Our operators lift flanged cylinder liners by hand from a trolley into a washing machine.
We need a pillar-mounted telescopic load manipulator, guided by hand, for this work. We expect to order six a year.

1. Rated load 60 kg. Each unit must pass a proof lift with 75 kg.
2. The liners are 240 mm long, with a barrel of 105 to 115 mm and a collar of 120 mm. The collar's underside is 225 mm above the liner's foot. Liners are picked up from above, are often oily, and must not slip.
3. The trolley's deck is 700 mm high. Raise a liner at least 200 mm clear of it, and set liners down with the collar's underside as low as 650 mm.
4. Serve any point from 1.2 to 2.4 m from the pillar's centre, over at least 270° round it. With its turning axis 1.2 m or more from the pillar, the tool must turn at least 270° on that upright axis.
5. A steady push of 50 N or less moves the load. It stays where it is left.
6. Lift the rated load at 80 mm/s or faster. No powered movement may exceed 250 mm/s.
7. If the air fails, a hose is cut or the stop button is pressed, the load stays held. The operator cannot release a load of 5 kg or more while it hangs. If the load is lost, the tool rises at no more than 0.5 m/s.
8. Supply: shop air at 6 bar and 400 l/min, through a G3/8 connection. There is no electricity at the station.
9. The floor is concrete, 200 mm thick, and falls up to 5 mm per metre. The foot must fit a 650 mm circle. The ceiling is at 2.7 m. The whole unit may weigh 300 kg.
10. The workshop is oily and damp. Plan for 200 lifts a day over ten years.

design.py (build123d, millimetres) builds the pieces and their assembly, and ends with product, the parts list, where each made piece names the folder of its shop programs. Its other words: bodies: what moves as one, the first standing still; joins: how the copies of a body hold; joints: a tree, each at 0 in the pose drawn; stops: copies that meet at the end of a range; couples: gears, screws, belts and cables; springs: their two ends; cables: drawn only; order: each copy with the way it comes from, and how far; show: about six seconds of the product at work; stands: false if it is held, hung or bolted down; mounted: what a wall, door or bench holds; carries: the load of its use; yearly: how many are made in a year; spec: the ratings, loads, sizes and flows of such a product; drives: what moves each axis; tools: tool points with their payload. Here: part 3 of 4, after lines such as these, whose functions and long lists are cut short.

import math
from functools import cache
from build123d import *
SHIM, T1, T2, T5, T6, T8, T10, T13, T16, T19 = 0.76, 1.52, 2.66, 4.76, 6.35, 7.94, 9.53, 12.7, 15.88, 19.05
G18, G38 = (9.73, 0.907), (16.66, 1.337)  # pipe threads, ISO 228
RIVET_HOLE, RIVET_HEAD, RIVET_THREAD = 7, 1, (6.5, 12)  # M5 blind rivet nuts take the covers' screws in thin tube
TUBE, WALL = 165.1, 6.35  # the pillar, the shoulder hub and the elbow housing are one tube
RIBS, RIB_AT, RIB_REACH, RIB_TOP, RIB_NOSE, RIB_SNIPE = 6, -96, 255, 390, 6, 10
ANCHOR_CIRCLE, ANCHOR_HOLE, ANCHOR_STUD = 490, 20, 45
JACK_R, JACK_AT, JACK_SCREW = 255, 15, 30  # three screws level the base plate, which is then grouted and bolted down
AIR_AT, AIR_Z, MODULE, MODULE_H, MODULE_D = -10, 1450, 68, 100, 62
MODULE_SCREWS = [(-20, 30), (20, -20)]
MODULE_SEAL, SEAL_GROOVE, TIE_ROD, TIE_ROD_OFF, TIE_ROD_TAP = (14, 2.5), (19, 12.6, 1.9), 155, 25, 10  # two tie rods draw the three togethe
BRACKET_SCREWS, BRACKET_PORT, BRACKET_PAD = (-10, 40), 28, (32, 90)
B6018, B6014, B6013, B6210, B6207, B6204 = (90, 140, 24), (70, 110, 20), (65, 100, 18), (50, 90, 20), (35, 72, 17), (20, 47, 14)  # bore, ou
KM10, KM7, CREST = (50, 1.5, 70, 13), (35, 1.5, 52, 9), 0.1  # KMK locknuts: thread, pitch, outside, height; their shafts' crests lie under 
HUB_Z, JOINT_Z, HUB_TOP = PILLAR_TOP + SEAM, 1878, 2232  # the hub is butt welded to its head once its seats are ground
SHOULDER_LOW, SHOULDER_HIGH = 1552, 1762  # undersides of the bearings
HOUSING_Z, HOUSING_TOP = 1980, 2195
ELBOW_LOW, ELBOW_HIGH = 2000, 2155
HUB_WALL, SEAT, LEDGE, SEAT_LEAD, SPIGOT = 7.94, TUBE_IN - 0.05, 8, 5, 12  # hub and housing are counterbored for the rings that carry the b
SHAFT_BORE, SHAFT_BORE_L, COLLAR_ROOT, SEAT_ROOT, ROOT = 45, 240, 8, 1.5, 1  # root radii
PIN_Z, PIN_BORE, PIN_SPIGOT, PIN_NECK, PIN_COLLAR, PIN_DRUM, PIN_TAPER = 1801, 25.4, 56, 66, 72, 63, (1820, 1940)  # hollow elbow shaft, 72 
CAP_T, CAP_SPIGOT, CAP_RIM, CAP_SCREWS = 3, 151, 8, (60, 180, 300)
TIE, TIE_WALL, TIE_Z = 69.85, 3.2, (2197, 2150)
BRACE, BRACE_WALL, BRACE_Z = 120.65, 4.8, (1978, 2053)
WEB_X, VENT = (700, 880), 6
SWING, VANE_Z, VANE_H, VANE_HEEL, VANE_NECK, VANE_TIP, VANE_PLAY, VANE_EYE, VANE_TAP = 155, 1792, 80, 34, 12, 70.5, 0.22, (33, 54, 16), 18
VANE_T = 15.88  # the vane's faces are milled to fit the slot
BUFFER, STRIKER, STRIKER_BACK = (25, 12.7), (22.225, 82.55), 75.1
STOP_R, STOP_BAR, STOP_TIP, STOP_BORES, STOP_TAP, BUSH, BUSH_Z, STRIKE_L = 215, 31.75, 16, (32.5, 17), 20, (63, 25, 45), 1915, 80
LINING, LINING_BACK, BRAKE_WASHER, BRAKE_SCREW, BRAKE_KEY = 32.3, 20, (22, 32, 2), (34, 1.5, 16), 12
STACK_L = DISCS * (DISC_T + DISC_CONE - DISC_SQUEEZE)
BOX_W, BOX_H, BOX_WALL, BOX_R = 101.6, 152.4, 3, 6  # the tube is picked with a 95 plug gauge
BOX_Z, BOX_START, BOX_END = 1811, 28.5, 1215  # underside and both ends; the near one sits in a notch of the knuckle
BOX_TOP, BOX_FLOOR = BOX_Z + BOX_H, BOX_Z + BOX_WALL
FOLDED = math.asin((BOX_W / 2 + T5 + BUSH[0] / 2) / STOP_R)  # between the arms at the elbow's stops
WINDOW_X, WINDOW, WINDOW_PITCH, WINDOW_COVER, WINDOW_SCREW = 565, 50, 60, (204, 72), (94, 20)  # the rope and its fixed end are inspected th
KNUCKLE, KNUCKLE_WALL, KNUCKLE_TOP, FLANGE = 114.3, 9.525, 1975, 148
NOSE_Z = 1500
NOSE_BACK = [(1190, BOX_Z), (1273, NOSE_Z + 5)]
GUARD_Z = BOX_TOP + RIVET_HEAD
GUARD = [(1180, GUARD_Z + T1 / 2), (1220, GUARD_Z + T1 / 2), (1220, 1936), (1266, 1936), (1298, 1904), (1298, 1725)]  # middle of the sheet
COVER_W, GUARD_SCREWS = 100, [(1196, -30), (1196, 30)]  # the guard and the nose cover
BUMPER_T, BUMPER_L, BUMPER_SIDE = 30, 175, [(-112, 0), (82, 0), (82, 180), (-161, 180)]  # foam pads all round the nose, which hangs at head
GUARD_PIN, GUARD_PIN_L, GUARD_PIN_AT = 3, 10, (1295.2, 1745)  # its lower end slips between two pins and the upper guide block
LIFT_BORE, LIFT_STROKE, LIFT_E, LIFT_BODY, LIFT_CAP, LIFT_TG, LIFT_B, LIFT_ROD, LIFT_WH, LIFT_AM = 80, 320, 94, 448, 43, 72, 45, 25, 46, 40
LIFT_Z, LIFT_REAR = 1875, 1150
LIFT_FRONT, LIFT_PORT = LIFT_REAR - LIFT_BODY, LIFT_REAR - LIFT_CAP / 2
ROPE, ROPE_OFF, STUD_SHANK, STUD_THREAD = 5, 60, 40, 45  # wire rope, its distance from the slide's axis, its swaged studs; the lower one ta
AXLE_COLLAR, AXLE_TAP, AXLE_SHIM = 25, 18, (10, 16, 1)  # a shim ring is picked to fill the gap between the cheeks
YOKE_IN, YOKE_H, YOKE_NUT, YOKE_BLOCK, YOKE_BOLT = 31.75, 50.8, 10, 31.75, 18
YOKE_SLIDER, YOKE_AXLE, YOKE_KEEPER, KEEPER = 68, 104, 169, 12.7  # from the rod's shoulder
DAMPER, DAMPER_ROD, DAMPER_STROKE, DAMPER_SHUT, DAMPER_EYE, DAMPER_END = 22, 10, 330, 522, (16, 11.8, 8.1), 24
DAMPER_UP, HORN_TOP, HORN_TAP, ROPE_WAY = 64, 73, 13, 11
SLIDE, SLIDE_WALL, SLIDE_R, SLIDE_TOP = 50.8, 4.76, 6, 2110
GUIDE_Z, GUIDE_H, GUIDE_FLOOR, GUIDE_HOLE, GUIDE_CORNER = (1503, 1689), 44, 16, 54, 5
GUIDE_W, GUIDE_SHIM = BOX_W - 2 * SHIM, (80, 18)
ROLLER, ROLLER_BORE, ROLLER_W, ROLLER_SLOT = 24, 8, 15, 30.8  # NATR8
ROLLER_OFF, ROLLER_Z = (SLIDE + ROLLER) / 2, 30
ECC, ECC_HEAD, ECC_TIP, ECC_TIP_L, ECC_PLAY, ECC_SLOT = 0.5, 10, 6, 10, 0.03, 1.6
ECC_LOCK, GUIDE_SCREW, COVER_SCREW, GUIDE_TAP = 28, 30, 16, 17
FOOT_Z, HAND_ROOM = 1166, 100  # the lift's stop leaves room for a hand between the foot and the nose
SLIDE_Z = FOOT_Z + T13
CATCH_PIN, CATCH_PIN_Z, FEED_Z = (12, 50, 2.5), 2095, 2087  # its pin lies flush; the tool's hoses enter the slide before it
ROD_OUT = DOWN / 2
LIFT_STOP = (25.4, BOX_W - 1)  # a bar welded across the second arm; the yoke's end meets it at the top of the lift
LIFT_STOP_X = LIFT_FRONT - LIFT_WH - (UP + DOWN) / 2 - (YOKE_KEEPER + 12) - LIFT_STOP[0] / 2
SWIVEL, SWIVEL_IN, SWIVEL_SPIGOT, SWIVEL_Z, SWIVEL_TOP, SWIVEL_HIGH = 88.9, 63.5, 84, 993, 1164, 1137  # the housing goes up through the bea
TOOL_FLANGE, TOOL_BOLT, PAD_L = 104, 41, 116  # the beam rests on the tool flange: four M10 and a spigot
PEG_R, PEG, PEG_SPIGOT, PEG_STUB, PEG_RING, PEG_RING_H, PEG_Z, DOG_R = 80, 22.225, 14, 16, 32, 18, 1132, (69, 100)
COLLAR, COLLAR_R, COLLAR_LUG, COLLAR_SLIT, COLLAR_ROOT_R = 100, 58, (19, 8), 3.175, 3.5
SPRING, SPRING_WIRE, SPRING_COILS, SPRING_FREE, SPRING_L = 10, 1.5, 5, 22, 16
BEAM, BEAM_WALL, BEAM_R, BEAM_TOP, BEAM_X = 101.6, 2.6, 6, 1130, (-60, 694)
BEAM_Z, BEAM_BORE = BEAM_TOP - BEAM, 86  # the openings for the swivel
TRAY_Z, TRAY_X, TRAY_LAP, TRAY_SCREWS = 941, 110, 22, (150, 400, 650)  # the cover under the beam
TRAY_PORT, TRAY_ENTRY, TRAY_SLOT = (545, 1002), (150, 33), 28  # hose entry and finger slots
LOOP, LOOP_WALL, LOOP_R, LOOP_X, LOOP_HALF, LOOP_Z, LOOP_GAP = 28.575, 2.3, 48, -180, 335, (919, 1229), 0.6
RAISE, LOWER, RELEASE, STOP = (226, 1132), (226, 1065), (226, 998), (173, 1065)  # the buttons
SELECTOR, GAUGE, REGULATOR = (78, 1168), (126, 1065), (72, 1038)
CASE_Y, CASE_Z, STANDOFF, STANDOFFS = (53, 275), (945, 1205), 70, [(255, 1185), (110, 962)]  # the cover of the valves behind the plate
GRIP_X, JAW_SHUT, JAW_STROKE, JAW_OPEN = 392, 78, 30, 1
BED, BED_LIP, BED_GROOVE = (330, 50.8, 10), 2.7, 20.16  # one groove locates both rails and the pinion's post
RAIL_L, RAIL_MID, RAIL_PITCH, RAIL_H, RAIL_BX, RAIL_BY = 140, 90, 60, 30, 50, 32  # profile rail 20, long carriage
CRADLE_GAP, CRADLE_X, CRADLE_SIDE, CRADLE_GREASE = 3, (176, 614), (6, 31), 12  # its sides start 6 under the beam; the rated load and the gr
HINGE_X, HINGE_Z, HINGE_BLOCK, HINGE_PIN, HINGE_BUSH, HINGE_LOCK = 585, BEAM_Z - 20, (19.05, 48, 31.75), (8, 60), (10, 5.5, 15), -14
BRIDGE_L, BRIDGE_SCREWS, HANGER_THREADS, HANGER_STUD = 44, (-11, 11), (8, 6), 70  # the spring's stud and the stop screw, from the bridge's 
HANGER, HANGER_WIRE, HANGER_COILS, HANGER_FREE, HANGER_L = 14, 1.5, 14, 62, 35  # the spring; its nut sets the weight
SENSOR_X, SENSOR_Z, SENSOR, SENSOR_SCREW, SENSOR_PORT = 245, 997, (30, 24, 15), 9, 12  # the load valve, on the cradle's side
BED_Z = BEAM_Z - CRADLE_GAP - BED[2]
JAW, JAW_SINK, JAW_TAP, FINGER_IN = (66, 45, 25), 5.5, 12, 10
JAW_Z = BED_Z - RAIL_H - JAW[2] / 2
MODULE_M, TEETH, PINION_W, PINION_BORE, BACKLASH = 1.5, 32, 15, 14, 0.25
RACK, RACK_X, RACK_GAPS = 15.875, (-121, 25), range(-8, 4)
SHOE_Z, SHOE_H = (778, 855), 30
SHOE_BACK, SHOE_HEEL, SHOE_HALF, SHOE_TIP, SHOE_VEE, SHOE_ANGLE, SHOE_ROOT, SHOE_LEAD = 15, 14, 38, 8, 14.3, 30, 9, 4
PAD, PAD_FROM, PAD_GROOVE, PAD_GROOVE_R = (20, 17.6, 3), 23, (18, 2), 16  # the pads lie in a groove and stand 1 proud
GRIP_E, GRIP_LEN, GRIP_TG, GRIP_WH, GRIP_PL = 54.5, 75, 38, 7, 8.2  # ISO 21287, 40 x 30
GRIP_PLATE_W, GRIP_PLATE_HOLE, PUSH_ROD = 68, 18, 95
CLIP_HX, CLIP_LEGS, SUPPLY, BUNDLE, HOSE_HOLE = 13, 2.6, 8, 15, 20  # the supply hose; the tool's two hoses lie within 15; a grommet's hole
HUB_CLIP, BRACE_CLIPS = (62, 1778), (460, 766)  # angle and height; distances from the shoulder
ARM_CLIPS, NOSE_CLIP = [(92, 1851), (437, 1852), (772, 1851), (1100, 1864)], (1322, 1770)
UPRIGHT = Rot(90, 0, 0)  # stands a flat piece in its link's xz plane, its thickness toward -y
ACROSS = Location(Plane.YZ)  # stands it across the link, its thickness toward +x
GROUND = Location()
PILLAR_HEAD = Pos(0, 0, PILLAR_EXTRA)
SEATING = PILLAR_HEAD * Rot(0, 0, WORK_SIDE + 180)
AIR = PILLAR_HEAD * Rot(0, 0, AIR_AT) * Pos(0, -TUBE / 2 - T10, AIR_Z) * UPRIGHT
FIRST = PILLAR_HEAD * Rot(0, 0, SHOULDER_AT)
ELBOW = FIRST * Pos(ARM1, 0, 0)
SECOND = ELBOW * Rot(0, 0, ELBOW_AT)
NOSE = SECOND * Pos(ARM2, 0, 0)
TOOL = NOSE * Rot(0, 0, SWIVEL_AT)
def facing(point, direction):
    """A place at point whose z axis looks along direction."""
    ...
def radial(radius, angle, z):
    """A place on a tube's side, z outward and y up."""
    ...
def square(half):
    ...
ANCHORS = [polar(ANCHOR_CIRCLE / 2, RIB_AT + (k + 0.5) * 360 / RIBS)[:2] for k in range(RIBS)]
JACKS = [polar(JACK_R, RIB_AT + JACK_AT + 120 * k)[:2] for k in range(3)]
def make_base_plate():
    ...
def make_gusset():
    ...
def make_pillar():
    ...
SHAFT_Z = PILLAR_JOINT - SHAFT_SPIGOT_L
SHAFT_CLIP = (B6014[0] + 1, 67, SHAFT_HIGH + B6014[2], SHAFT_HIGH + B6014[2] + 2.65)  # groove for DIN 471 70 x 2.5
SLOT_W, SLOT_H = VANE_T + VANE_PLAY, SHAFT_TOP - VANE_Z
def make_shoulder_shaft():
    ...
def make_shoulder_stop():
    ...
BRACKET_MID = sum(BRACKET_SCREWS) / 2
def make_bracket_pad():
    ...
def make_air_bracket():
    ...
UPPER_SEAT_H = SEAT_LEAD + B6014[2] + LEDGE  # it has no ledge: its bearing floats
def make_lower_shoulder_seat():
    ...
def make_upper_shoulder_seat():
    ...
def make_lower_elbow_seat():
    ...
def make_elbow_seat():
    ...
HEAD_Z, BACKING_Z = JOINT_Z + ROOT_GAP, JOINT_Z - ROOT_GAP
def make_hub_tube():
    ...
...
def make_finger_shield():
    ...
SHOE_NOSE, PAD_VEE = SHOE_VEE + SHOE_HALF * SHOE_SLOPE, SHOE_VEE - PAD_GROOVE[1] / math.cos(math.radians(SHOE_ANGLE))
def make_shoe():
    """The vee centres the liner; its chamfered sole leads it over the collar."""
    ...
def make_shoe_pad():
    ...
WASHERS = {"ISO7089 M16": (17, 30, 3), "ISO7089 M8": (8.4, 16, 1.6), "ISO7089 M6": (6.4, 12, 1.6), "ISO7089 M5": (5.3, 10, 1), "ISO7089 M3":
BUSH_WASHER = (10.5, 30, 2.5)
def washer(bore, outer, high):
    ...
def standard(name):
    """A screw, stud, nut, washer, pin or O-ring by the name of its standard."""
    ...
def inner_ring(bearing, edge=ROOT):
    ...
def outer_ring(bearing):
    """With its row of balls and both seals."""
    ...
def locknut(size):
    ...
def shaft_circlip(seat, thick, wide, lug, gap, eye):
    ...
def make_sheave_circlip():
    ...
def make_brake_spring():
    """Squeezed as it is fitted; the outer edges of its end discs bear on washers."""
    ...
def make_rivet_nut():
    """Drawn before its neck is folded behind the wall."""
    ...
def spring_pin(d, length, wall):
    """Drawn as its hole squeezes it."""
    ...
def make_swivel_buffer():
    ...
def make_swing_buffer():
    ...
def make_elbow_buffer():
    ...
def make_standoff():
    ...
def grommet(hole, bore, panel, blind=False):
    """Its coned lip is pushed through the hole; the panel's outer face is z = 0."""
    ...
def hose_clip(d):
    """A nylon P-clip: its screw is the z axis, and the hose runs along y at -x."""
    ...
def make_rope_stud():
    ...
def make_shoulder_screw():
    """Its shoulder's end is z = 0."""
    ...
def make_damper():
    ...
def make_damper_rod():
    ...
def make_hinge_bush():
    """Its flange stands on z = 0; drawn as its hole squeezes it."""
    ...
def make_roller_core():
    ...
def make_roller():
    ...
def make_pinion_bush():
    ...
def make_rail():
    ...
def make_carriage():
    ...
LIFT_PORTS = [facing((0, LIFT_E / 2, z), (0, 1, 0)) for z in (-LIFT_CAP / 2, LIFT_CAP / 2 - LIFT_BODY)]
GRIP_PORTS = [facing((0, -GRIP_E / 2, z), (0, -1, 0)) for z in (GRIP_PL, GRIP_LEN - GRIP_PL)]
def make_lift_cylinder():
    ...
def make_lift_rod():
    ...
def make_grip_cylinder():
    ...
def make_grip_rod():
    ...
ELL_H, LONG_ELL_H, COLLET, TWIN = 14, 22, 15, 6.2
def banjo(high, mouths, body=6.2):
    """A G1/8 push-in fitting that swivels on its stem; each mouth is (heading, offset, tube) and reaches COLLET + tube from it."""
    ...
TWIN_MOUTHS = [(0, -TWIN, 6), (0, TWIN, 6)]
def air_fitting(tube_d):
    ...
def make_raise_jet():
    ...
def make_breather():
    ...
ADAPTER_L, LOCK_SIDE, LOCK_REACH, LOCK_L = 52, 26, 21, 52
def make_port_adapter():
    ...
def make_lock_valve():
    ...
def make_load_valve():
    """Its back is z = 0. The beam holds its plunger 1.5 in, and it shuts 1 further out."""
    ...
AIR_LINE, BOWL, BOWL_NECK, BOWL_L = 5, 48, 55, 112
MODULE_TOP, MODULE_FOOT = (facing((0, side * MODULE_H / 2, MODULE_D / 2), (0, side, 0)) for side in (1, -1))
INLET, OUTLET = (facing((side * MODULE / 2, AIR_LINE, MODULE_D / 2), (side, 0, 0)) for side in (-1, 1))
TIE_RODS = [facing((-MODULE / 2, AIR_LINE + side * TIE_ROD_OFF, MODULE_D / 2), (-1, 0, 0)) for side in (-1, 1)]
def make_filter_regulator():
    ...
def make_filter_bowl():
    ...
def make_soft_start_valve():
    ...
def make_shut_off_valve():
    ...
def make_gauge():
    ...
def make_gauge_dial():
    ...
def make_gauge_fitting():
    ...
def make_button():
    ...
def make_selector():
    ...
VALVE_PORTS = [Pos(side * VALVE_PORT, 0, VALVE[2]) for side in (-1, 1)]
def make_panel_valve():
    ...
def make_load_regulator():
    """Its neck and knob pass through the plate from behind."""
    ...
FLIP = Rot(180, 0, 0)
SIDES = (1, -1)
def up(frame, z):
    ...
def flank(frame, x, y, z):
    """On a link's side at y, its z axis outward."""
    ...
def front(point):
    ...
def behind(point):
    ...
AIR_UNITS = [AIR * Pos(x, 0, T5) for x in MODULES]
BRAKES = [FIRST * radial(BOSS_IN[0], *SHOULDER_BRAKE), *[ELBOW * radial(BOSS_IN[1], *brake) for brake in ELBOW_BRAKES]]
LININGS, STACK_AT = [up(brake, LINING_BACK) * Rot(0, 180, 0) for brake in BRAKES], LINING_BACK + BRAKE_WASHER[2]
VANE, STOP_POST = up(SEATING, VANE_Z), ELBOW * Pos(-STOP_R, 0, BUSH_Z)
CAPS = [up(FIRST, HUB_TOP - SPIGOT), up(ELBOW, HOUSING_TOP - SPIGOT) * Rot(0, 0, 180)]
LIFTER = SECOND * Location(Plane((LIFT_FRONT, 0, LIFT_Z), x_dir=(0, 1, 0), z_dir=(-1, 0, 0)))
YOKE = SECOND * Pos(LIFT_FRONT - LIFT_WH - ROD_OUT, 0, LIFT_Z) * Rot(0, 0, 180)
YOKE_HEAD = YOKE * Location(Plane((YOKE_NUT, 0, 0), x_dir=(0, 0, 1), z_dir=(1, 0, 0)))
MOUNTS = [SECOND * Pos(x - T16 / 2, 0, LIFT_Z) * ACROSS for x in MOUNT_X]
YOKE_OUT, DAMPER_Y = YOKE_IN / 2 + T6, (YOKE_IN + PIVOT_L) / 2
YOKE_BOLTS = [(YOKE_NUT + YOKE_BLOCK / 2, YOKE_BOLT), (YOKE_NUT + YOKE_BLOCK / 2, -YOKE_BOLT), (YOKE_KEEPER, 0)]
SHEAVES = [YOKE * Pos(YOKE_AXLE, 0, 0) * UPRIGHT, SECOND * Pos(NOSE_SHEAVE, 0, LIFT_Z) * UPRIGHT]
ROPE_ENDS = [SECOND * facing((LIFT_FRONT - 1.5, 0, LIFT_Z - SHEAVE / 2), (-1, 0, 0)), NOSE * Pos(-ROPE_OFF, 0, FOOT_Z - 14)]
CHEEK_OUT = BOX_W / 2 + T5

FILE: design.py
LUGS = [up(NOSE, z) * quarter for z in GUIDE_Z for quarter in QUARTERS]
PINS = [lug * Location(Plane((ROLLER_OFF, 0, ROLLER_Z), x_dir=(-1, 0, 0), z_dir=(0, 1, 0))) for lug in LUGS]
LIFT_ADAPTER = SECOND * Location(Plane((LIFT_PORT, 0, LIFT_Z - LIFT_E / 2), x_dir=(-1, 0, 0), z_dir=(0, 0, -1)))
LOCK = up(LIFT_ADAPTER, ADAPTER_L)
WINDOW_AT = SECOND * Pos(WINDOW_X, 0, BOX_Z) * FLIP
COLLAR_SEAT = NOSE * Pos(0, COLLAR_R, FOOT_Z - T13) * FLIP
CLAMP = NOSE * facing((0, -COLLAR_R, FOOT_Z - T13 / 2), (1, 0, 0))
CLAMP_AT, CLAMP_WASHER = COLLAR_LUG[0] / 2, WASHERS["ISO7089 M5"][2]
PANEL = TOOL * Pos(LOOP_X - T2 / 2, 0, LOOP_MID) * ACROSS
CASE = behind(CASE_MID) * Pos(0, 0, CASE_D) * Rot(0, 180, 0)
GRIP = TOOL * Pos(GRIP_X, 0, 0)
HALVES = [GRIP, GRIP * Rot(0, 0, 180)]
JAW_AT = JAW_SHUT + JAW_OPEN
JAWS = [half * Pos(JAW_AT, 0, BED_Z - RAIL_H) * FLIP for half in HALVES]
FINGERS = [half * Pos(JAW_AT - FINGER_IN, 0, 0) for half in HALVES]
SHOES = [up(finger, z) * Rot(0, 0, 180) for z in SHOE_Z[::-1] for finger in FINGERS]
HINGE = TOOL * Pos(HINGE_X, 0, HINGE_Z)
HANGER_AT, STOP_AT = (TOOL * Pos(BRIDGE_X + x, 0, BRIDGE_Z) * FLIP for x in BRIDGE_SCREWS)
LOAD_VALVE = TOOL * Location(Plane((SENSOR_X, CRADLE_OUT, SENSOR_Z), x_dir=(-1, 0, 0), z_dir=(0, 1, 0)))
GRIPPER = TOOL * Location(Plane((CRADLE_X[1] + GRIP_LEN, 0, JAW_Z), x_dir=(0, 0, -1), z_dir=(-1, 0, 0)))
GRIP_OUT = JAW_STROKE - JAW_OPEN
GRIP_LOCK, GRIP_ELL = (GRIPPER * Location(Plane(port.position, x_dir=(-rise, 0, 1), z_dir=(0, -1, 0))) for port, rise in zip(GRIP_PORTS, (0.8, 0)))


def on_valve(point, port, heading):
    return behind(point) * VALVE_PORTS[port] * Rot(0, 0, heading)


ELBOWS = {
    "raise in": on_valve(RAISE, 0, 180), "lower out": on_valve(LOWER, 0, -135), "release in": on_valve(RELEASE, 1, 90), "release out": on_valve(RELEASE, 0, -90),
    "grip in": on_valve(SELECTOR, 0, -90), "grip out": on_valve(SELECTOR, 1, 0), "regulator out": on_valve(REGULATOR, 1, -90)}
TEES = {"stop out": on_valve(STOP, 0, 90), "regulator in": on_valve(REGULATOR, 0, 90), "lower in": on_valve(LOWER, 1, 90)}
LONG_ELBOWS = {"stop in": on_valve(STOP, 1, -90), "raise out": on_valve(RAISE, 1, 135)}
GAUGES = [AIR_UNITS[0] * Pos(0, AIR_LINE, MODULE_D), front(GAUGE)]
RIVET_NUTS = [*[SECOND * Pos(*p, BOX_TOP) for p in GUARD_SCREWS], *[flank(TOOL, x, side * BEAM / 2, TRAY_SCREW_Z) for side in SIDES for x in TRAY_SCREWS]]
CLIPS = [
    FIRST * radial(TUBE / 2, HUB_CLIP[0], HUB_CLIP[1] - CLIP_HX) * Rot(0, 0, -90),
    *[flank(strut_place(BRACE_Z), *point) * Rot(0, 0, turn) for point, turn in zip(BRACE_CLIP_HOLES, (-45, 30))],
    *[flank(SECOND, x, BOX_W / 2, z - CLIP_HX) * Rot(0, 0, turn) for (x, z), turn in zip(ARM_CLIPS, (-35, 15, -10, 20))],
    flank(NOSE, CHEEK_CLIP[0], CHEEK_OUT, CHEEK_CLIP[1] + NOSE_Z) * Rot(0, 0, -30),
]

AT = {
    # pillar
    "Base plate": [GROUND],
    "Pillar": [Pos(0, 0, T19)],
    "Gusset": [Rot(0, 0, RIB_AT + k * 360 / RIBS) * Pos(TUBE / 2, T10 / 2, T19) * UPRIGHT for k in range(RIBS)],
    "Levelling screw": [Pos(*p, JACK_SCREW) for p in JACKS],
    "Anchor stud": [Pos(*p, ANCHOR_STUD) for p in ANCHORS],
    "Anchor washer": [Pos(*p, T19) for p in ANCHORS],
    "Anchor nut": [Pos(*p, T19 + 3) for p in ANCHORS],
    "Shoulder shaft": [up(SEATING, SHAFT_Z)],
    "Shoulder bearing": [up(PILLAR_HEAD, SHOULDER_LOW)],
    "Upper shoulder bearing": [up(PILLAR_HEAD, SHOULDER_HIGH)],
    "Shoulder circlip": [up(PILLAR_HEAD, SHOULDER_HIGH + B6014[2])],
    "Shoulder stop": [VANE * Pos(0, VANE_T / 2, 0) * UPRIGHT],
    "Swing buffer": [flank(VANE, VANE_TIP - BUFFER[0] / 2, side * VANE_T / 2, VANE_H / 2) for side in SIDES],
    "Stop screw": [up(VANE, SLOT_H)],
    "Bracket pad": [AIR * Pos(0, BRACKET_MID, -T10)],
    "Air bracket": [AIR],
    "Bracket screw": [AIR * Pos(0, z, T5) for z in BRACKET_SCREWS],
    "Filter regulator": AIR_UNITS[:1],
    "Filter bowl": [AIR_UNITS[0] * MODULE_FOOT],
    "Soft-start valve": AIR_UNITS[1:2],
    "Shut-off valve": AIR_UNITS[2:],
    "Air unit screw": [unit * Pos(*p, -T5) * FLIP for unit in AIR_UNITS for p in MODULE_SCREWS],
    "Module seal": [up(unit * OUTLET, -SEAL_GROOVE[2] / 2) for unit in AIR_UNITS[1:]],
    "Tie rod": [up(AIR_UNITS[0] * rod, TIE_ROD - TIE_ROD_TAP) for rod in TIE_RODS],
    "Tie rod washer": [AIR_UNITS[2] * rod for rod in TIE_RODS],
    "Tie rod nut": [up(AIR_UNITS[2] * rod, WASHERS["ISO7089 M5"][2]) for rod in TIE_RODS],
    "Air fitting": [AIR_UNITS[2] * INLET],
    "Outlet fitting": [AIR_UNITS[0] * Pos(0, AIR_LINE, 0) * FLIP],
    "Gauge": GAUGES,
    "Gauge dial": GAUGES,
    # first arm
    "Hub tube": [up(FIRST, HUB_Z)],
    "Lower shoulder seat": [up(FIRST, SHOULDER_LOW - SEAT_LEAD)],
    "Upper shoulder seat": [up(FIRST, SHOULDER_HIGH - SEAT_LEAD)],
    "Shoulder striker": [up(FIRST, SHOULDER_HIGH - SEAT_LEAD + UPPER_SEAT_H)],
    "Backing ring": [up(FIRST, BACKING_Z)],
    "Hub head": [up(FIRST, HEAD_Z)],
    "Tie": [strut_place(TIE_Z)],
    "Brace": [strut_place(BRACE_Z)],
    "Web": [FIRST * Pos(WEB_X[0], T8 / 2, BRACE_Z[1]) * UPRIGHT],
    "Elbow housing": [up(ELBOW, HOUSING_Z)],
    "Lower elbow seat": [up(ELBOW, ELBOW_LOW)],
    "Elbow seat": [up(ELBOW, ELBOW_HIGH + B6210[2]) * FLIP],
    "Elbow stop": [STOP_POST],
    "Elbow buffer": [STOP_POST],
    "Buffer washer": [STOP_POST * FLIP],
    "Buffer screw": [up(STOP_POST * FLIP, BUSH_WASHER[2])],
    "Brake boss": BRAKES,
    "Brake lining": LININGS[:1],
    "Elbow lining": LININGS[1:],
    "Brake washer": [up(brake, z) for brake in BRAKES for z in (LINING_BACK, STACK_AT + STACK_L)],
    "Brake spring": [up(brake, STACK_AT) for brake in BRAKES],
    "Brake screw": [up(brake, STACK_AT + STACK_L + BRAKE_WASHER[2]) for brake in BRAKES],
    "Cap": CAPS,
    "Cap screw": [cap * radial(TUBE / 2, angle, SPIGOT / 2) for cap in CAPS for angle in CAP_SCREWS],
    "Cap plug": [up(CAPS[0], SPIGOT + CAP_T)],
    "Cap grommet": [up(CAPS[1], SPIGOT + CAP_T)],
    "Hose clip": CLIPS[:-1],
    "Nose clip": CLIPS[-1:],
    "Clip washer": [up(clip, CLIP_LEGS) for clip in CLIPS],
    "Clip screw": [up(clip, CLIP_LEGS + WASHERS["ISO7089 M3"][2]) for clip in CLIPS],
    "Rivet nut": RIVET_NUTS,
    # second arm
    "Elbow shaft": [up(SECOND, PIN_Z)],
    "Knuckle": [up(SECOND, BOX_Z)],
    "Knuckle disc": [up(SECOND, BOX_Z - T6)],
    "Elbow flange": [up(SECOND, KNUCKLE_TOP)],
    "Lower elbow bearing": [up(SECOND, ELBOW_LOW)],
    "Elbow bearing": [up(SECOND, ELBOW_HIGH)],
    "Elbow locknut": [up(SECOND, ELBOW_HIGH + B6210[2])],
    "Second arm": [up(SECOND, BOX_Z + BOX_H / 2)],
    "Lift stop": [SECOND * Pos(LIFT_STOP_X, LIFT_STOP[1] / 2, LIFT_Z) * UPRIGHT],
    "Elbow striker": [flank(SECOND, STOP_R * math.cos(FOLDED), side * BOX_W / 2, BUSH_Z + BUSH[2] / 2) for side in SIDES],
    "Rope cover": [WINDOW_AT],
    "Rope cover screw": [WINDOW_AT * Pos(*p, T1) for p in WINDOW_POINTS],
    "Cheek": [NOSE * Pos(0, y, NOSE_Z) * UPRIGHT for y in (CHEEK_OUT, -BOX_W / 2)],
    "Nose back": [SECOND * Pos(NOSE_BACK[0][0], 0, NOSE_BACK[0][1]) * Rot(0, BACK_ANGLE, 0) * Pos(0, 0, -T5)],
    "Sheave guard": [SECOND * Pos(GUARD[0][0], 0, GUARD_Z)],
    "Guard screw": [up(nut, RIVET_HEAD + T1) for nut in RIVET_NUTS[:2]],
    "Guard pin": [flank(SECOND, GUARD_PIN_AT[0], side * CHEEK_OUT, GUARD_PIN_AT[1]) for side in SIDES],
    "Nose cover": [NOSE * Location(Plane((COVER_SLIDE, 0, GUIDE_Z[0]), x_dir=(0, 0, 1), z_dir=(-1, 0, 0)))],
    "Nose cover screw": [NOSE * Pos(COVER_SLIDE, *p) * ACROSS for p in COVER_POINTS],
    "Side bumper": [NOSE * Pos(0, y, NOSE_Z) * UPRIGHT for y in (CHEEK_OUT + BUMPER_T, -CHEEK_OUT)],
    "End bumper": [
        NOSE * Location(Plane((COVER_SLIDE + BUMPER_T, 0, GUIDE_Z[0]), x_dir=(0, 0, 1), z_dir=(-1, 0, 0))),
        SECOND * Pos(NOSE_BACK[0][0], 0, NOSE_BACK[0][1]) * Rot(0, BACK_ANGLE, 0) * Pos(BACK_L - BUMPER_L - 8, 0, -T5 - BUMPER_T)],
    "Guide block": [up(NOSE, z) for z in GUIDE_Z],
    "Guide shim": [flank(NOSE, 0, side * GUIDE_W / 2, z + GUIDE_FLOOR / 2) for z in GUIDE_Z for side in SIDES],
    "Guide screw": [flank(NOSE, x, side * CHEEK_OUT, z) for side in SIDES for x, z in GUIDE_POINTS],
    "Roller pin": [up(pin, -ROLLER_SLOT / 2 - ECC_TIP_L) for pin in PINS],
    "Roller": [pin * Pos(0, ECC, side * ROLLER_SLOT / 4) for pin in PINS for side in SIDES],
    "Pin set screw": [lug * Pos(ROLLER_OFF, ECC_LOCK, ROLLER_Z + (ECC_HEAD - ECC_PLAY) / 2 + 8) for lug in LUGS],
    # lift
    "Lift cylinder": [LIFTER],
    "Lift piston rod": [up(LIFTER, ROD_OUT)],
    "Breather": [LIFTER * LIFT_PORTS[0]],
    "Cylinder plate": MOUNTS[:1],
    "Damper plate": MOUNTS[1:],
    "Damper": [SECOND * Location(Plane((MOUNT_X[1], side * DAMPER_Y, LIFT_Z + DAMPER_UP), x_dir=(0, 0, 1), z_dir=(-1, 0, 0))) for side in SIDES],
    "Damper rod": [YOKE * Location(Plane((YOKE_BOLTS[0][0], -side * DAMPER_Y, DAMPER_UP), x_dir=(0, 0, 1), z_dir=(-1, 0, 0))) for side in SIDES],
    "Damper screw": [horn * facing(*pivot) for horn, pivots in ((MOUNTS[1], PLATE_PIVOTS), (YOKE_HEAD, BLOCK_PIVOTS)) for pivot in pivots],
    "Cylinder screw": [end * Pos(*p, 0) for end in (up(LIFTER, T16), up(LIFTER, -LIFT_BODY - T16) * FLIP) for p in square(LIFT_TG / 2)],
    "Mount screw": [SECOND * Pos(*p, BOX_Z) * FLIP for p in MOUNT_POINTS],
    "Port adapter": [LIFT_ADAPTER],
    "Lock valve": [LOCK],
    "Rod nut": [up(LIFTER, ROD_OUT + LIFT_WH)],
    "Yoke block": [YOKE_HEAD],
    "Yoke plate": [YOKE * Pos(0, y, 0) * UPRIGHT for y in (YOKE_OUT, -YOKE_IN / 2)],
    "Yoke bolt": [flank(YOKE, x, YOKE_OUT, z) for x, z in YOKE_BOLTS],
    "Yoke nut": [flank(YOKE, x, -YOKE_OUT, z) for x, z in YOKE_BOLTS],
    "Rope keeper": [YOKE * Pos(YOKE_KEEPER, YOKE_IN / 2, 0) * UPRIGHT],
    "Yoke slider": [flank(YOKE, YOKE_SLIDER, side * YOKE_OUT, 0) for side in SIDES],
    "Sheave": SHEAVES,
    "Sheave bearing": [up(sheave, -B6204[2] / 2) for sheave in SHEAVES],
    "Sheave circlip": [up(sheave, B6204[2] / 2) for sheave in SHEAVES],
    "Axle circlip": [up(sheave, B6204[2] / 2) for sheave in SHEAVES],
    "Yoke axle": SHEAVES[:1],
    "Nose axle": SHEAVES[1:],
    "Axle shim": [up(SHEAVES[1], BOX_W / 2 - AXLE_SHIM[2])],
    "Axle screw": [up(sheave * turn, out) for sheave, out in zip(SHEAVES, (YOKE_OUT, CHEEK_OUT)) for turn in (GROUND, FLIP)],
    "Rope stud": ROPE_ENDS,
    "Rope lock nut": [up(ROPE_ENDS[0], T16 - 1.5), NOSE * Pos(-ROPE_OFF, 0, SLIDE_Z)],
    "Rope nut": [NOSE * Pos(-ROPE_OFF, 0, FOOT_Z) * FLIP],
    # slide and swivel
    "Slide tube": [up(NOSE, SLIDE_Z)],
    "Slide foot": [up(NOSE, FOOT_Z)],
    "Spindle": [up(NOSE, SPINDLE_Z) * FLIP],
    "Slide grommet": [NOSE * Pos(SLIDE / 2, 0, FEED_Z) * ACROSS],
    "Slide catch": [up(NOSE, SLIDE_TOP)],
    "Catch pin": [flank(NOSE, 0, CATCH_PIN[1] / 2, CATCH_PIN_Z) * Rot(0, 0, 90)],
    "Swivel post": [NOSE * Pos(PEG_R, 0, PEG_Z)],
    "Swivel buffer": [NOSE * Pos(PEG_R, 0, PEG_Z)],
    "Swivel bearing": [up(NOSE, z) for z in (SWIVEL_Z, SWIVEL_HIGH)],
    "Swivel spacer": [up(NOSE, SWIVEL_Z + B6207[2])],
    "Swivel locknut": [up(NOSE, SWIVEL_Z) * FLIP],
    "Swivel housing": [up(TOOL, SWIVEL_Z)],
    "Swivel collar": [up(NOSE, FOOT_Z - T13)],
    "Collar washer": [COLLAR_SEAT],
    "Collar screw": [up(COLLAR_SEAT, WASHERS["ISO7089 M6"][2])],
    "Clamp screw": [up(CLAMP * FLIP, CLAMP_AT + CLAMP_WASHER)],
    "Clamp washer": [up(CLAMP, z) for z in (-CLAMP_AT - CLAMP_WASHER, CLAMP_AT, CLAMP_AT + CLAMP_WASHER + SPRING_L)],
    "Swivel spring": [up(CLAMP, CLAMP_AT + CLAMP_WASHER)],
    "Clamp nut": [up(CLAMP, CLAMP_AT + 2 * CLAMP_WASHER + SPRING_L)],
    "Tool flange": [up(TOOL, TOOL_FLANGE_Z)],
    "Tool screw": [TOOL * Pos(*p, TOOL_FLANGE_Z) * FLIP for p in square(TOOL_BOLT)],
    # tool frame and controls
    "Beam": [up(TOOL, BEAM_Z + BEAM / 2)],
    "Beam pad": [up(TOOL, BEAM_Z - T13)],
    "Beam heel": [TOOL * Pos(BEAM_X[0] - T5, 0, BEAM_Z + BEAM / 2) * ACROSS],
    "Beam tip": [TOOL * Pos(BEAM_X[1], 0, TRAY_Z) * ACROSS],
    "Spine": [TOOL * Pos(LOOP_X, T8 / 2, LOOP_MID) * UPRIGHT],
    "Loop handle": [TOOL * Pos(LOOP_X, 0, LOOP_MID) * ACROSS],
    "Control plate": [PANEL],
    "Button": [front(p) for p in (RAISE, LOWER, RELEASE)],
    "Stop button": [front(STOP)],

    "Selector": [front(SELECTOR)],
    "Panel valve": [behind(p) for p in (RAISE, LOWER, RELEASE, SELECTOR)],
    "Stop valve": [behind(STOP)],
    "Load regulator": [behind(REGULATOR)],
    "Regulator nut": [front(REGULATOR)],
    "Gauge fitting": [behind(GAUGE) * Rot(0, 0, 90)],
    "Panel elbow": list(ELBOWS.values()),
    "Panel tee": list(TEES.values()),
    "Raise jet": [up(TEES["regulator in"], -6)],
    "Long elbow": list(LONG_ELBOWS.values()),
    "Standoff": [behind(p) for p in STANDOFFS],
    "Standoff screw": [front(p) for p in STANDOFFS],
    "Valve cover": [CASE],
    "Valve cover screw": [up(behind(p), CASE_D) for p in STANDOFFS],
    "Cover grommet": [*[CASE * port for port in CASE_PORTS], TOOL * Pos(*TRAY_ENTRY, TRAY_Z) * FLIP],
    # cradle and gripper
    "Hinge block": [up(HINGE, HINGE_DOWN)],
    "Hinge pin": [HINGE * Pos(0, HINGE_PIN[1] / 2, 0) * UPRIGHT],
    "Hinge set screw": [HINGE * Pos(0, HINGE_LOCK, -HINGE_PIN[0] / 2 - 8) * FLIP],
    "Hinge bush": [HINGE * facing((0, side * BED[1] / 2, 0), (0, -side, 0)) for side in SIDES],
    "Hanger pad": [TOOL * Pos(BRIDGE_X, 0, BEAM_Z - T13)],
    "Cradle stop": [up(STOP_AT, -T10)],
    "Spring stud": [up(HANGER_AT, HANGER_STUD - T10 - T13)],  # it is run home against the beam
    "Cradle spring": [HANGER_AT],
    "Spring washer": [up(HANGER_AT, HANGER_L)],
    "Spring nut": [up(HANGER_AT, HANGER_L + WASHERS["ISO7089 M8"][2])],
    "Cradle side": [HINGE * Pos(0, y, 0) * UPRIGHT for y in (CRADLE_OUT, -BED[1] / 2)],
    "Cradle bridge": [TOOL * Pos(BRIDGE_X, 0, BRIDGE_Z)],
    "Grip plate": [TOOL * Pos(CRADLE_X[1] - T6, 0, JAW_Z) * ACROSS],
    "Load valve": [LOAD_VALVE],
    "Load valve screw": [LOAD_VALVE * Pos(side * SENSOR_SCREW, 0, SENSOR[2]) for side in SIDES],
    "Rail bed": [up(GRIP, BED_Z)],
    "Rail": [half * Pos(RAIL_MID, 0, BED_Z) * FLIP for half in HALVES],
    "Rail screw": [GRIP * Pos(x, 0, BED_Z - 9) * FLIP for x in RAIL_HOLES],
    "Carriage": [up(jaw, -RAIL_H) for jaw in JAWS],
    "Jaw": JAWS,
    "Jaw screw": [jaw * Pos(a * RAIL_BX / 2, b * RAIL_BY / 2, JAW[2] - JAW_SINK) for jaw in JAWS for a in SIDES for b in SIDES],
    "Rack": [jaw * Pos(0, PITCH_R, JAW[2] / 2) for jaw in JAWS],
    "Rack screw": [flank(jaw, FINGER_IN, RACK_TIP + RACK, JAW[2] / 2) for jaw in JAWS],
    "Finger screw": [flank(jaw, -FINGER_IN, RACK_TIP + RACK, JAW[2] / 2) for jaw in JAWS],
    "Finger": [up(finger, FINGER_Z) for finger in FINGERS],
    "Finger shield": [up(finger, SHIELD_Z) for finger in FINGERS],
    "Shoe": SHOES,
    "Shoe screw": [shoe * facing((-SHOE_BACK, 0, SHOE_H / 2), (-1, 0, 0)) for shoe in SHOES],
    "Shoe pad": [shoe * Pos(PAD_VEE, 0, SHOE_H / 2) * Rot(0, 0, -side * SHOE_ANGLE) * Pos(0, side * (PAD_FROM + PAD[0] / 2), 0) * ACROSS for shoe in SHOES for side in SIDES],
    "Pinion post": [up(GRIP, BED_Z) * FLIP],
    "Pinion": [up(GRIP, JAW_Z + PINION_W / 2) * FLIP],
    "Post washer": [up(GRIP, BED_Z - POST_L) * FLIP],
    "Post screw": [up(GRIP, BED_Z - POST_L - 1.6) * FLIP],
    "Grip cylinder": [GRIPPER],
    "Grip piston rod": [up(GRIPPER, GRIP_OUT)],
    "Grip cylinder screw": [GRIPPER * Pos(*p, GRIP_LEN + T6) for p in square(GRIP_TG / 2)],
    "Grip lock valve": [GRIP_LOCK],
    "Grip fitting": [GRIP_ELL],
    "Push rod": [up(GRIPPER, GRIP_OUT + GRIP_LEN + GRIP_WH - 12.5 + PUSH_ROD)],
    "Push rod nut": [up(GRIPPER, GRIP_OUT + GRIP_LEN + GRIP_WH), JAWS[0] * facing((JAW[0] / 2, 0, JAW[2] / 2), (1, 0, 0))],
    "Gripper cover": [TOOL * Pos(TRAY_X, 0, TRAY_Z)],
    "Gripper cover screw": [up(nut, RIVET_HEAD + T1) for nut in RIVET_NUTS[2:]],
    "Grease plug": [flank(TOOL, TRAY_PORT[0], TRAY_W / 2, TRAY_PORT[1])],
}
AT |= {f"{name} {ring} ring": AT[name] for name in AT if name.endswith("bearing") for ring in ("inner", "outer")}
AT |= {"Roller core": AT["Roller"], "Pinion bush": AT["Pinion"]}

# Screws without a locknut are set with medium threadlocker, and pipe threads with sealant.
FASTENERS = {
    "Anchor stud": f"ROD M16x{ANCHOR_STUD}", "Anchor washer": "ISO7089 M16", "Anchor nut": "ISO4032 M16", "Levelling screw": f"ISO4026 M16x{JACK_SCREW}",
    "Bracket screw": "ISO7380 M8x16", "Air unit screw": "ISO4762 M5x12", "Stop screw": "ISO4762 M8x45", "Buffer screw": "ISO7380 M10x20",
    "Cap screw": "ISO7380 M5x16", "Clip washer": "ISO7089 M3", "Clip screw": "ISO7380 M3x6", "Guard screw": "ISO7380 M5x16", "Nose cover screw": "ISO7380 M5x10", "Rope cover screw": "ISO7380 M5x6",
    "Guide screw": "ISO7380 M8x20", "Pin set screw": "ISO4026 M5x8", "Cylinder screw": "ISO4762 M10x30", "Mount screw": "ISO7380 M8x16",
    "Collar washer": "ISO7089 M6", "Collar screw": "ISO4762 M6x25", "Clamp screw": "ISO4762 M5x50", "Clamp washer": "ISO7089 M5", "Clamp nut": "ISO7040 M5",
    "Rod nut": "ISO4035 M20x1.5", "Yoke bolt": "ISO4762 M8x55", "Yoke nut": "ISO7040 M8", "Axle screw": "ISO7380 M10x20",
    "Rope lock nut": "ISO4035 M8", "Rope nut": "ISO7040 M8",
    "Tool screw": "ISO4762 M10x25", "Regulator nut": "ISO4035 M20x1.5", "Standoff screw": "ISO7380 M5x10", "Valve cover screw": "ISO7380 M5x10",
    "Rail screw": "ISO4762 M5x16", "Jaw screw": "ISO4762 M5x25", "Rack screw": "ISO4762 M6x25", "Finger screw": "ISO4762 M6x40", "Shoe screw": "ISO4762 M6x20",
    "Post washer": "ISO7089 M8", "Post screw": "ISO4762 M8x60", "Grip cylinder screw": "ISO7380 M6x16", "Push rod": f"ROD M8x{PUSH_ROD}", "Push rod nut": "ISO4035 M8",
    "Gripper cover screw": "ISO7380 M5x16", "Hinge pin": "ISO2338 {}x{}".format(*HINGE_PIN), "Hinge set screw": "ISO4026 M5x8", "Load valve screw": "ISO4762 M4x20",
    "Spring stud": f"ROD M8x{HANGER_STUD}", "Spring washer": "ISO7089 M8", "Spring nut": "ISO7040 M8",
    "Module seal": "ORING {}x{}".format(*MODULE_SEAL), "Tie rod": f"ROD M5x{TIE_ROD}", "Tie rod washer": "ISO7089 M5", "Tie rod nut": "ISO7040 M5",
}


def placed(name, piece=None):
    piece = piece or standard(FASTENERS[name])
    return [place * piece for place in AT[name]]


if __name__ == "__main__":
    assembly = Compound(children=[
        *placed("Base plate", make_base_plate()),  # Base plate
        *placed("Pillar", make_pillar()),  # Pillar
        *placed("Gusset", make_gusset()),  # Gusset
        *placed("Levelling screw"),  # Levelling screw
        *placed("Anchor stud"),  # Anchor stud
        *placed("Anchor washer"),  # Anchor washer
        *placed("Anchor nut"),  # Anchor nut
        *placed("Shoulder shaft", make_shoulder_shaft()),  # Shoulder shaft
        *placed("Shoulder stop", make_shoulder_stop()),  # Shoulder stop
        *placed("Swing buffer", make_swing_buffer()),  # Swing buffer
        *placed("Stop screw"),  # Stop screw
        *placed("Shoulder bearing inner ring", inner_ring(B6018, SEAT_ROOT)),  # Shoulder bearing inner ring
        *placed("Shoulder bearing outer ring", outer_ring(B6018)),  # Shoulder bearing outer ring
        *placed("Upper shoulder bearing inner ring", inner_ring(B6014)),  # Upper shoulder bearing inner ring
        *placed("Upper shoulder bearing outer ring", outer_ring(B6014)),  # Upper shoulder bearing outer ring
        *placed("Shoulder circlip", shaft_circlip(SHAFT_CLIP, 2.5, 6.6, 8.1, 8, 3)),  # Shoulder circlip
        *placed("Bracket pad", make_bracket_pad()),  # Bracket pad
        *placed("Air bracket", make_air_bracket()),  # Air bracket
        *placed("Bracket screw"),  # Bracket screw
        *placed("Filter regulator", make_filter_regulator()),  # Filter regulator
        *placed("Filter bowl", make_filter_bowl()),  # Filter bowl
        *placed("Soft-start valve", make_soft_start_valve()),  # Soft-start valve
        *placed("Shut-off valve", make_shut_off_valve()),  # Shut-off valve
        *placed("Air unit screw"),  # Air unit screw
        *placed("Module seal"),  # Module seal
        *placed("Tie rod"),  # Tie rod
        *placed("Tie rod washer"),  # Tie rod washer
        *placed("Tie rod nut"),  # Tie rod nut
        *placed("Air fitting", air_fitting(10)),  # Air fitting
        *placed("Outlet fitting", air_fitting(SUPPLY)),  # Outlet fitting
        *placed("Gauge", make_gauge()),  # Gauge
        *placed("Gauge dial", make_gauge_dial()),  # Gauge dial
        *placed("Hub tube", make_hub_tube()),  # Hub tube
        *placed("Lower shoulder seat", make_lower_shoulder_seat()),  # Lower shoulder seat
        *placed("Upper shoulder seat", make_upper_shoulder_seat()),  # Upper shoulder seat
        *placed("Shoulder striker", make_shoulder_striker()),  # Shoulder striker
        *placed("Backing ring", make_backing_ring()),  # Backing ring
        *placed("Hub head", make_hub_head()),  # Hub head
        *placed("Tie", make_tie()),  # Tie
        *placed("Brace", make_brace()),  # Brace
        *placed("Web", make_web()),  # Web
        *placed("Elbow housing", make_elbow_housing()),  # Elbow housing
        *placed("Lower elbow seat", make_lower_elbow_seat()),  # Lower elbow seat
        *placed("Elbow seat", make_elbow_seat()),  # Elbow seat
        *placed("Elbow stop", make_elbow_stop()),  # Elbow stop
        *placed("Elbow buffer", make_elbow_buffer()),  # Elbow buffer
        *placed("Buffer washer", washer(*BUSH_WASHER)),  # Buffer washer
        *placed("Buffer screw"),  # Buffer screw
        *placed("Brake boss", make_brake_boss()),  # Brake boss
        *placed("Brake lining", make_brake_lining()),  # Brake lining
        *placed("Elbow lining", make_elbow_lining()),  # Elbow lining
        *placed("Brake washer", washer(*BRAKE_WASHER)),  # Brake washer
        *placed("Brake spring", make_brake_spring()),  # Brake spring
        *placed("Brake screw", make_brake_screw()),  # Brake screw
        *placed("Cap", make_cap()),  # Cap
        *placed("Cap screw"),  # Cap screw
        *placed("Cap plug", grommet(CAP_HOLE, 15, CAP_T, blind=True)),  # Cap plug
        *placed("Cap grommet", grommet(CAP_HOLE, 15, CAP_T)),  # Cap grommet
        *placed("Hose clip", hose_clip(SUPPLY)),  # Hose clip
        *placed("Nose clip", hose_clip(BUNDLE)),  # Nose clip
        *placed("Clip washer"),  # Clip washer
        *placed("Clip screw"),  # Clip screw
        *placed("Rivet nut", make_rivet_nut()),  # Rivet nut
        *placed("Elbow shaft", make_elbow_shaft()),  # Elbow shaft
        *placed("Knuckle", make_knuckle()),  # Knuckle
        *placed("Knuckle disc", make_knuckle_disc()),  # Knuckle disc
        *placed("Elbow flange", make_elbow_flange()),  # Elbow flange
        *placed("Lower elbow bearing inner ring", inner_ring(B6013)),  # Lower elbow bearing inner ring
        *placed("Lower elbow bearing outer ring", outer_ring(B6013)),  # Lower elbow bearing outer ring
        *placed("Elbow bearing inner ring", inner_ring(B6210)),  # Elbow bearing inner ring
        *placed("Elbow bearing outer ring", outer_ring(B6210)),  # Elbow bearing outer ring
        *placed("Elbow locknut", locknut(KM10)),  # Elbow locknut
        *placed("Second arm", make_second_arm()),  # Second arm
        *placed("Lift stop", make_lift_stop()),  # Lift stop
        *placed("Elbow striker", make_elbow_striker()),  # Elbow striker
        *placed("Rope cover", make_rope_cover()),  # Rope cover
        *placed("Rope cover screw"),  # Rope cover screw
        *placed("Cheek", make_cheek()),  # Cheek
        *placed("Nose back", make_nose_back()),  # Nose back
        *placed("Sheave guard", make_sheave_guard()),  # Sheave guard
        *placed("Guard screw"),  # Guard screw
        *placed("Guard pin", spring_pin(GUARD_PIN, GUARD_PIN_L, 0.6)),  # Guard pin
        *placed("Nose cover", make_nose_cover()),  # Nose cover
        *placed("Nose cover screw"),  # Nose cover screw
        *placed("Side bumper", make_side_bumper()),  # Side bumper
        *placed("End bumper", make_end_bumper()),  # End bumper
        *placed("Guide block", make_guide_block()),  # Guide block
        *placed("Guide shim", make_guide_shim()),  # Guide shim
        *placed("Guide screw"),  # Guide screw
        *placed("Roller pin", make_roller_pin()),  # Roller pin
        *placed("Roller", make_roller()),  # Roller
        *placed("Pin set screw"),  # Pin set screw
        *placed("Lift cylinder", make_lift_cylinder()),  # Lift cylinder
        *placed("Lift piston rod", make_lift_rod()),  # Lift piston rod
        *placed("Breather", make_breather()),  # Breather
        *placed("Cylinder plate", make_cylinder_plate()),  # Cylinder plate
        *placed("Damper plate", make_damper_plate()),  # Damper plate
        *placed("Damper", make_damper()),  # Damper
        *placed("Damper rod", make_damper_rod()),  # Damper rod
        *placed("Damper screw", make_shoulder_screw()),  # Damper screw
        *placed("Cylinder screw"),  # Cylinder screw
        *placed("Mount screw"),  # Mount screw
        *placed("Lock valve", make_lock_valve()),  # Lock valve
        *placed("Port adapter", make_port_adapter()),  # Port adapter
        *placed("Rod nut"),  # Rod nut
        *placed("Yoke block", make_yoke_block()),  # Yoke block
        *placed("Yoke plate", make_yoke_plate()),  # Yoke plate
        *placed("Yoke bolt"),  # Yoke bolt
        *placed("Yoke nut"),  # Yoke nut
        *placed("Rope keeper", make_rope_keeper()),  # Rope keeper
        *placed("Yoke slider", make_yoke_slider()),  # Yoke slider
        *placed("Sheave", make_sheave()),  # Sheave
        *placed("Sheave bearing inner ring", inner_ring(B6204)),  # Sheave bearing inner ring
        *placed("Sheave bearing outer ring", outer_ring(B6204)),  # Sheave bearing outer ring
        *placed("Sheave circlip", make_sheave_circlip()),  # Sheave circlip
        *placed("Axle circlip", shaft_circlip(AXLE_CLIP, 1.2, 2.6, 4, 3.6, 2)),  # Axle circlip
        *placed("Yoke axle", make_yoke_axle()),  # Yoke axle
        *placed("Nose axle", make_nose_axle()),  # Nose axle
        *placed("Axle shim", washer(*AXLE_SHIM)),  # Axle shim
        *placed("Axle screw"),  # Axle screw
        *placed("Rope stud", make_rope_stud()),  # Rope stud
        *placed("Rope lock nut"),  # Rope lock nut
        *placed("Rope nut"),  # Rope nut
        *placed("Slide tube", make_slide_tube()),  # Slide tube
        *placed("Slide foot", make_slide_foot()),  # Slide foot
        *placed("Spindle", make_spindle()),  # Spindle
        *placed("Slide grommet", grommet(HOSE_HOLE, BUNDLE, SLIDE_WALL)),  # Slide grommet
        *placed("Slide catch", make_slide_catch()),  # Slide catch
        *placed("Catch pin", spring_pin(*CATCH_PIN)),  # Catch pin
        *placed("Swivel post", make_swivel_post()),  # Swivel post
        *placed("Swivel buffer", make_swivel_buffer()),  # Swivel buffer
        *placed("Swivel bearing inner ring", inner_ring(B6207)),  # Swivel bearing inner ring
        *placed("Swivel bearing outer ring", outer_ring(B6207)),  # Swivel bearing outer ring
        *placed("Swivel spacer", make_swivel_spacer()),  # Swivel spacer
        *placed("Swivel locknut", locknut(KM7)),  # Swivel locknut
        *placed("Swivel housing", make_swivel_housing()),  # Swivel housing
        *placed("Swivel collar", make_swivel_collar()),  # Swivel collar
        *placed("Collar washer"),  # Collar washer
        *placed("Collar screw"),  # Collar screw
        *placed("Clamp screw"),  # Clamp screw
        *placed("Clamp washer"),  # Clamp washer
        *placed("Swivel spring", make_swivel_spring()),  # Swivel spring
        *placed("Clamp nut"),  # Clamp nut
        *placed("Tool flange", make_tool_flange()),  # Tool flange
        *placed("Tool screw"),  # Tool screw
        *placed("Beam", make_beam()),  # Beam
        *placed("Beam pad", make_beam_pad()),  # Beam pad
        *placed("Beam heel", make_beam_heel()),  # Beam heel
        *placed("Beam tip", make_beam_tip()),  # Beam tip
        *placed("Spine", make_spine()),  # Spine
        *placed("Loop handle", make_loop_handle()),  # Loop handle
        *placed("Control plate", make_control_plate()),  # Control plate
        *placed("Button", make_button()),  # Button
        *placed("Stop button", make_button()),  # Stop button
        *placed("Selector", make_selector()),  # Selector
        *placed("Panel valve", make_panel_valve()),  # Panel valve
        *placed("Stop valve", make_panel_valve()),  # Stop valve
        *placed("Load regulator", make_load_regulator()),  # Load regulator
        *placed("Regulator nut"),  # Regulator nut
        *placed("Gauge fitting", make_gauge_fitting()),  # Gauge fitting
        *placed("Panel elbow", banjo(ELL_H, [(0, 0, 6)])),  # Panel elbow
        *placed("Panel tee", banjo(ELL_H, [(0, 0, 6), (180, 0, 6)])),  # Panel tee
        *placed("Raise jet", make_raise_jet()),  # Raise jet
        *placed("Long elbow", banjo(LONG_ELL_H, [(0, 0, 8)])),  # Long elbow
        *placed("Standoff", make_standoff()),  # Standoff
        *placed("Standoff screw"),  # Standoff screw
        *placed("Valve cover", make_valve_cover()),  # Valve cover
        *placed("Valve cover screw"),  # Valve cover screw
        *placed("Cover grommet", grommet(HOSE_HOLE, BUNDLE, T1)),  # Cover grommet
        *placed("Hinge block", make_hinge_block()),  # Hinge block
        *placed("Hinge pin"),  # Hinge pin
        *placed("Hinge set screw"),  # Hinge set screw
        *placed("Hinge bush", make_hinge_bush()),  # Hinge bush
        *placed("Hanger pad", make_hanger_pad()),  # Hanger pad
        *placed("Cradle stop", make_shoulder_screw()),  # Cradle stop
        *placed("Spring stud"),  # Spring stud
        *placed("Cradle spring", make_cradle_spring()),  # Cradle spring
        *placed("Spring washer"),  # Spring washer
        *placed("Spring nut"),  # Spring nut
        *placed("Cradle side", make_cradle_side()),  # Cradle side
        *placed("Cradle bridge", make_cradle_bridge()),  # Cradle bridge
        *placed("Grip plate", make_grip_plate()),  # Grip plate
        *placed("Load valve", make_load_valve()),  # Load valve
        *placed("Load valve screw"),  # Load valve screw
        *placed("Rail bed", make_rail_bed()),  # Rail bed
        *placed("Rail", make_rail()),  # Rail
        *placed("Rail screw"),  # Rail screw
        *placed("Carriage", make_carriage()),  # Carriage
        *placed("Jaw", make_jaw()),  # Jaw
        *placed("Jaw screw"),  # Jaw screw
        *placed("Rack", make_rack()),  # Rack
        *placed("Rack screw"),  # Rack screw
        *placed("Finger screw"),  # Finger screw
        *placed("Finger", make_finger()),  # Finger
        *placed("Finger shield", make_finger_shield()),  # Finger shield
        *placed("Shoe", make_shoe()),  # Shoe
        *placed("Shoe screw"),  # Shoe screw
        *placed("Shoe pad", make_shoe_pad()),  # Shoe pad
        *placed("Pinion post", make_pinion_post()),  # Pinion post
        *placed("Pinion", make_pinion()),  # Pinion
        *placed("Post washer"),  # Post washer
        *placed("Post screw"),  # Post screw
        *placed("Grip cylinder", make_grip_cylinder()),  # Grip cylinder
        *placed("Grip piston rod", make_grip_rod()),  # Grip piston rod
        *placed("Grip cylinder screw"),  # Grip cylinder screw
        *placed("Grip lock valve", banjo(ELL_H, TWIN_MOUTHS, 7.5)),  # Grip lock valve
        *placed("Grip fitting", banjo(ELL_H, TWIN_MOUTHS)),  # Grip fitting
        *placed("Push rod"),  # Push rod
        *placed("Push rod nut"),  # Push rod nut
        *placed("Gripper cover", make_gripper_cover()),  # Gripper cover
        *placed("Gripper cover screw"),  # Gripper cover screw
        *placed("Grease plug", grommet(HOSE_HOLE, 15, T1, blind=True)),  # Grease plug
        *placed("Roller core", make_roller_core()),  # Roller core
        *placed("Pinion bush", make_pinion_bush()),  # Pinion bush
    ])


# ================================================================ the product
def copies(*names):
    """All copies of the pieces named; a name with a number stands for that copy alone."""
    return [copy for name in names for copy in ([f"{name}-{k + 1}" for k in range(len(AT[name]))] if name in AT else [name])]


def some(name, *numbers):
    return [f"{name}-{k}" for k in numbers]


def place_of(copy):
    name, _, number = copy.rpartition("-")
    return AT[name][int(number) - 1]


def spot(frame, x=0, y=0, z=0):
    return [round(v, 3) for v in (frame * Pos(x, y, z)).position]


def way(frame, x=0, y=0, z=1):
    return [round(v, 6) for v in ((frame * Pos(x, y, z)).position - frame.position).normalized()]


def thread(male, d, pitch, start, end, frame=GROUND):
    return {"male": male, "d": d, "pitch": pitch, "from": spot(frame, z=start), "to": spot(frame, z=end)}


def made(name, material, finish, **more):
    return {name: {"folder": name.lower().replace(" ", "_"), "material": material, "finish": finish, **more}}


def bought(name, text, material, finish, grams, **more):
    return {name: {"bought": text, "material": material, "finish": finish, "grams": grams, **more}}


def ball_bearing(name, code, size, grams):
    text = f"deep groove ball bearing {code}, {size[0]} x {size[1]} x {size[2]}"
    return bought(f"{name} inner ring", text, "bearing steel", "ground steel", 0.3 * grams) | bought(f"{name} outer ring", text, "bearing steel", "ground steel", 0.7 * grams)


def km_nut(name, code, size, grams):
    return bought(name, f"slotted locknut with locking screw {code}, M{size[0]} x {size[1]}", "steel", "zinc steel", grams, threads=[thread(False, *size[:2], 0, size[3])])


S235, S355, C45, DC01, ALU, ALU_SHEET = "mild steel S235", "structural steel S355", "steel C45", "steel DC01", "aluminium 6061-T6", "aluminium 5052-H32"
YELLOW, ZINC, BLACK = "#f7cc0a paint", "zinc steel", "blackened steel"
LIFT_NAME = "ISO air cylinder 80 x 320, magnetic piston, cushioned, 3016 N at 6 bar"
GRIP_NAME = "ISO 21287 air cylinder 40 x 30, 754 N at 6 bar"
DAMPER_NAME = f"oil damper {DAMPER_ROD}/{DAMPER} with eyes and separating piston, stroke {DAMPER_STROKE}, {DAMPER_SHUT + DAMPER_STROKE} long, 500 N at 0.2 m/s as it extends, free as it shuts"
RAIL_NAME = f"profile rail and carriage 20, long, {RAIL_L} long, 21.2 kN"
ROLLER_NAME = "yoke track roller NATR8-X-PP, cylindrical tread, needle bearing 8 x 24 x 15"
FILTER_NAME = "filter regulator G3/8, 0.5 to 8 bar, with backflow, metal bowl and drain"
GAUGE_NAME = "back-entry pressure gauge 40, 0 to 10 bar, G1/8"
MODULE_THREADS = [thread(False, 5, 0.8, 0, 10, Pos(*p)) for p in MODULE_SCREWS]
VALVE_THREADS, STEM = [thread(False, *G18, 0, -8, port) for port in VALVE_PORTS], [thread(True, *G18, 0, -6)]

PIECES = {}
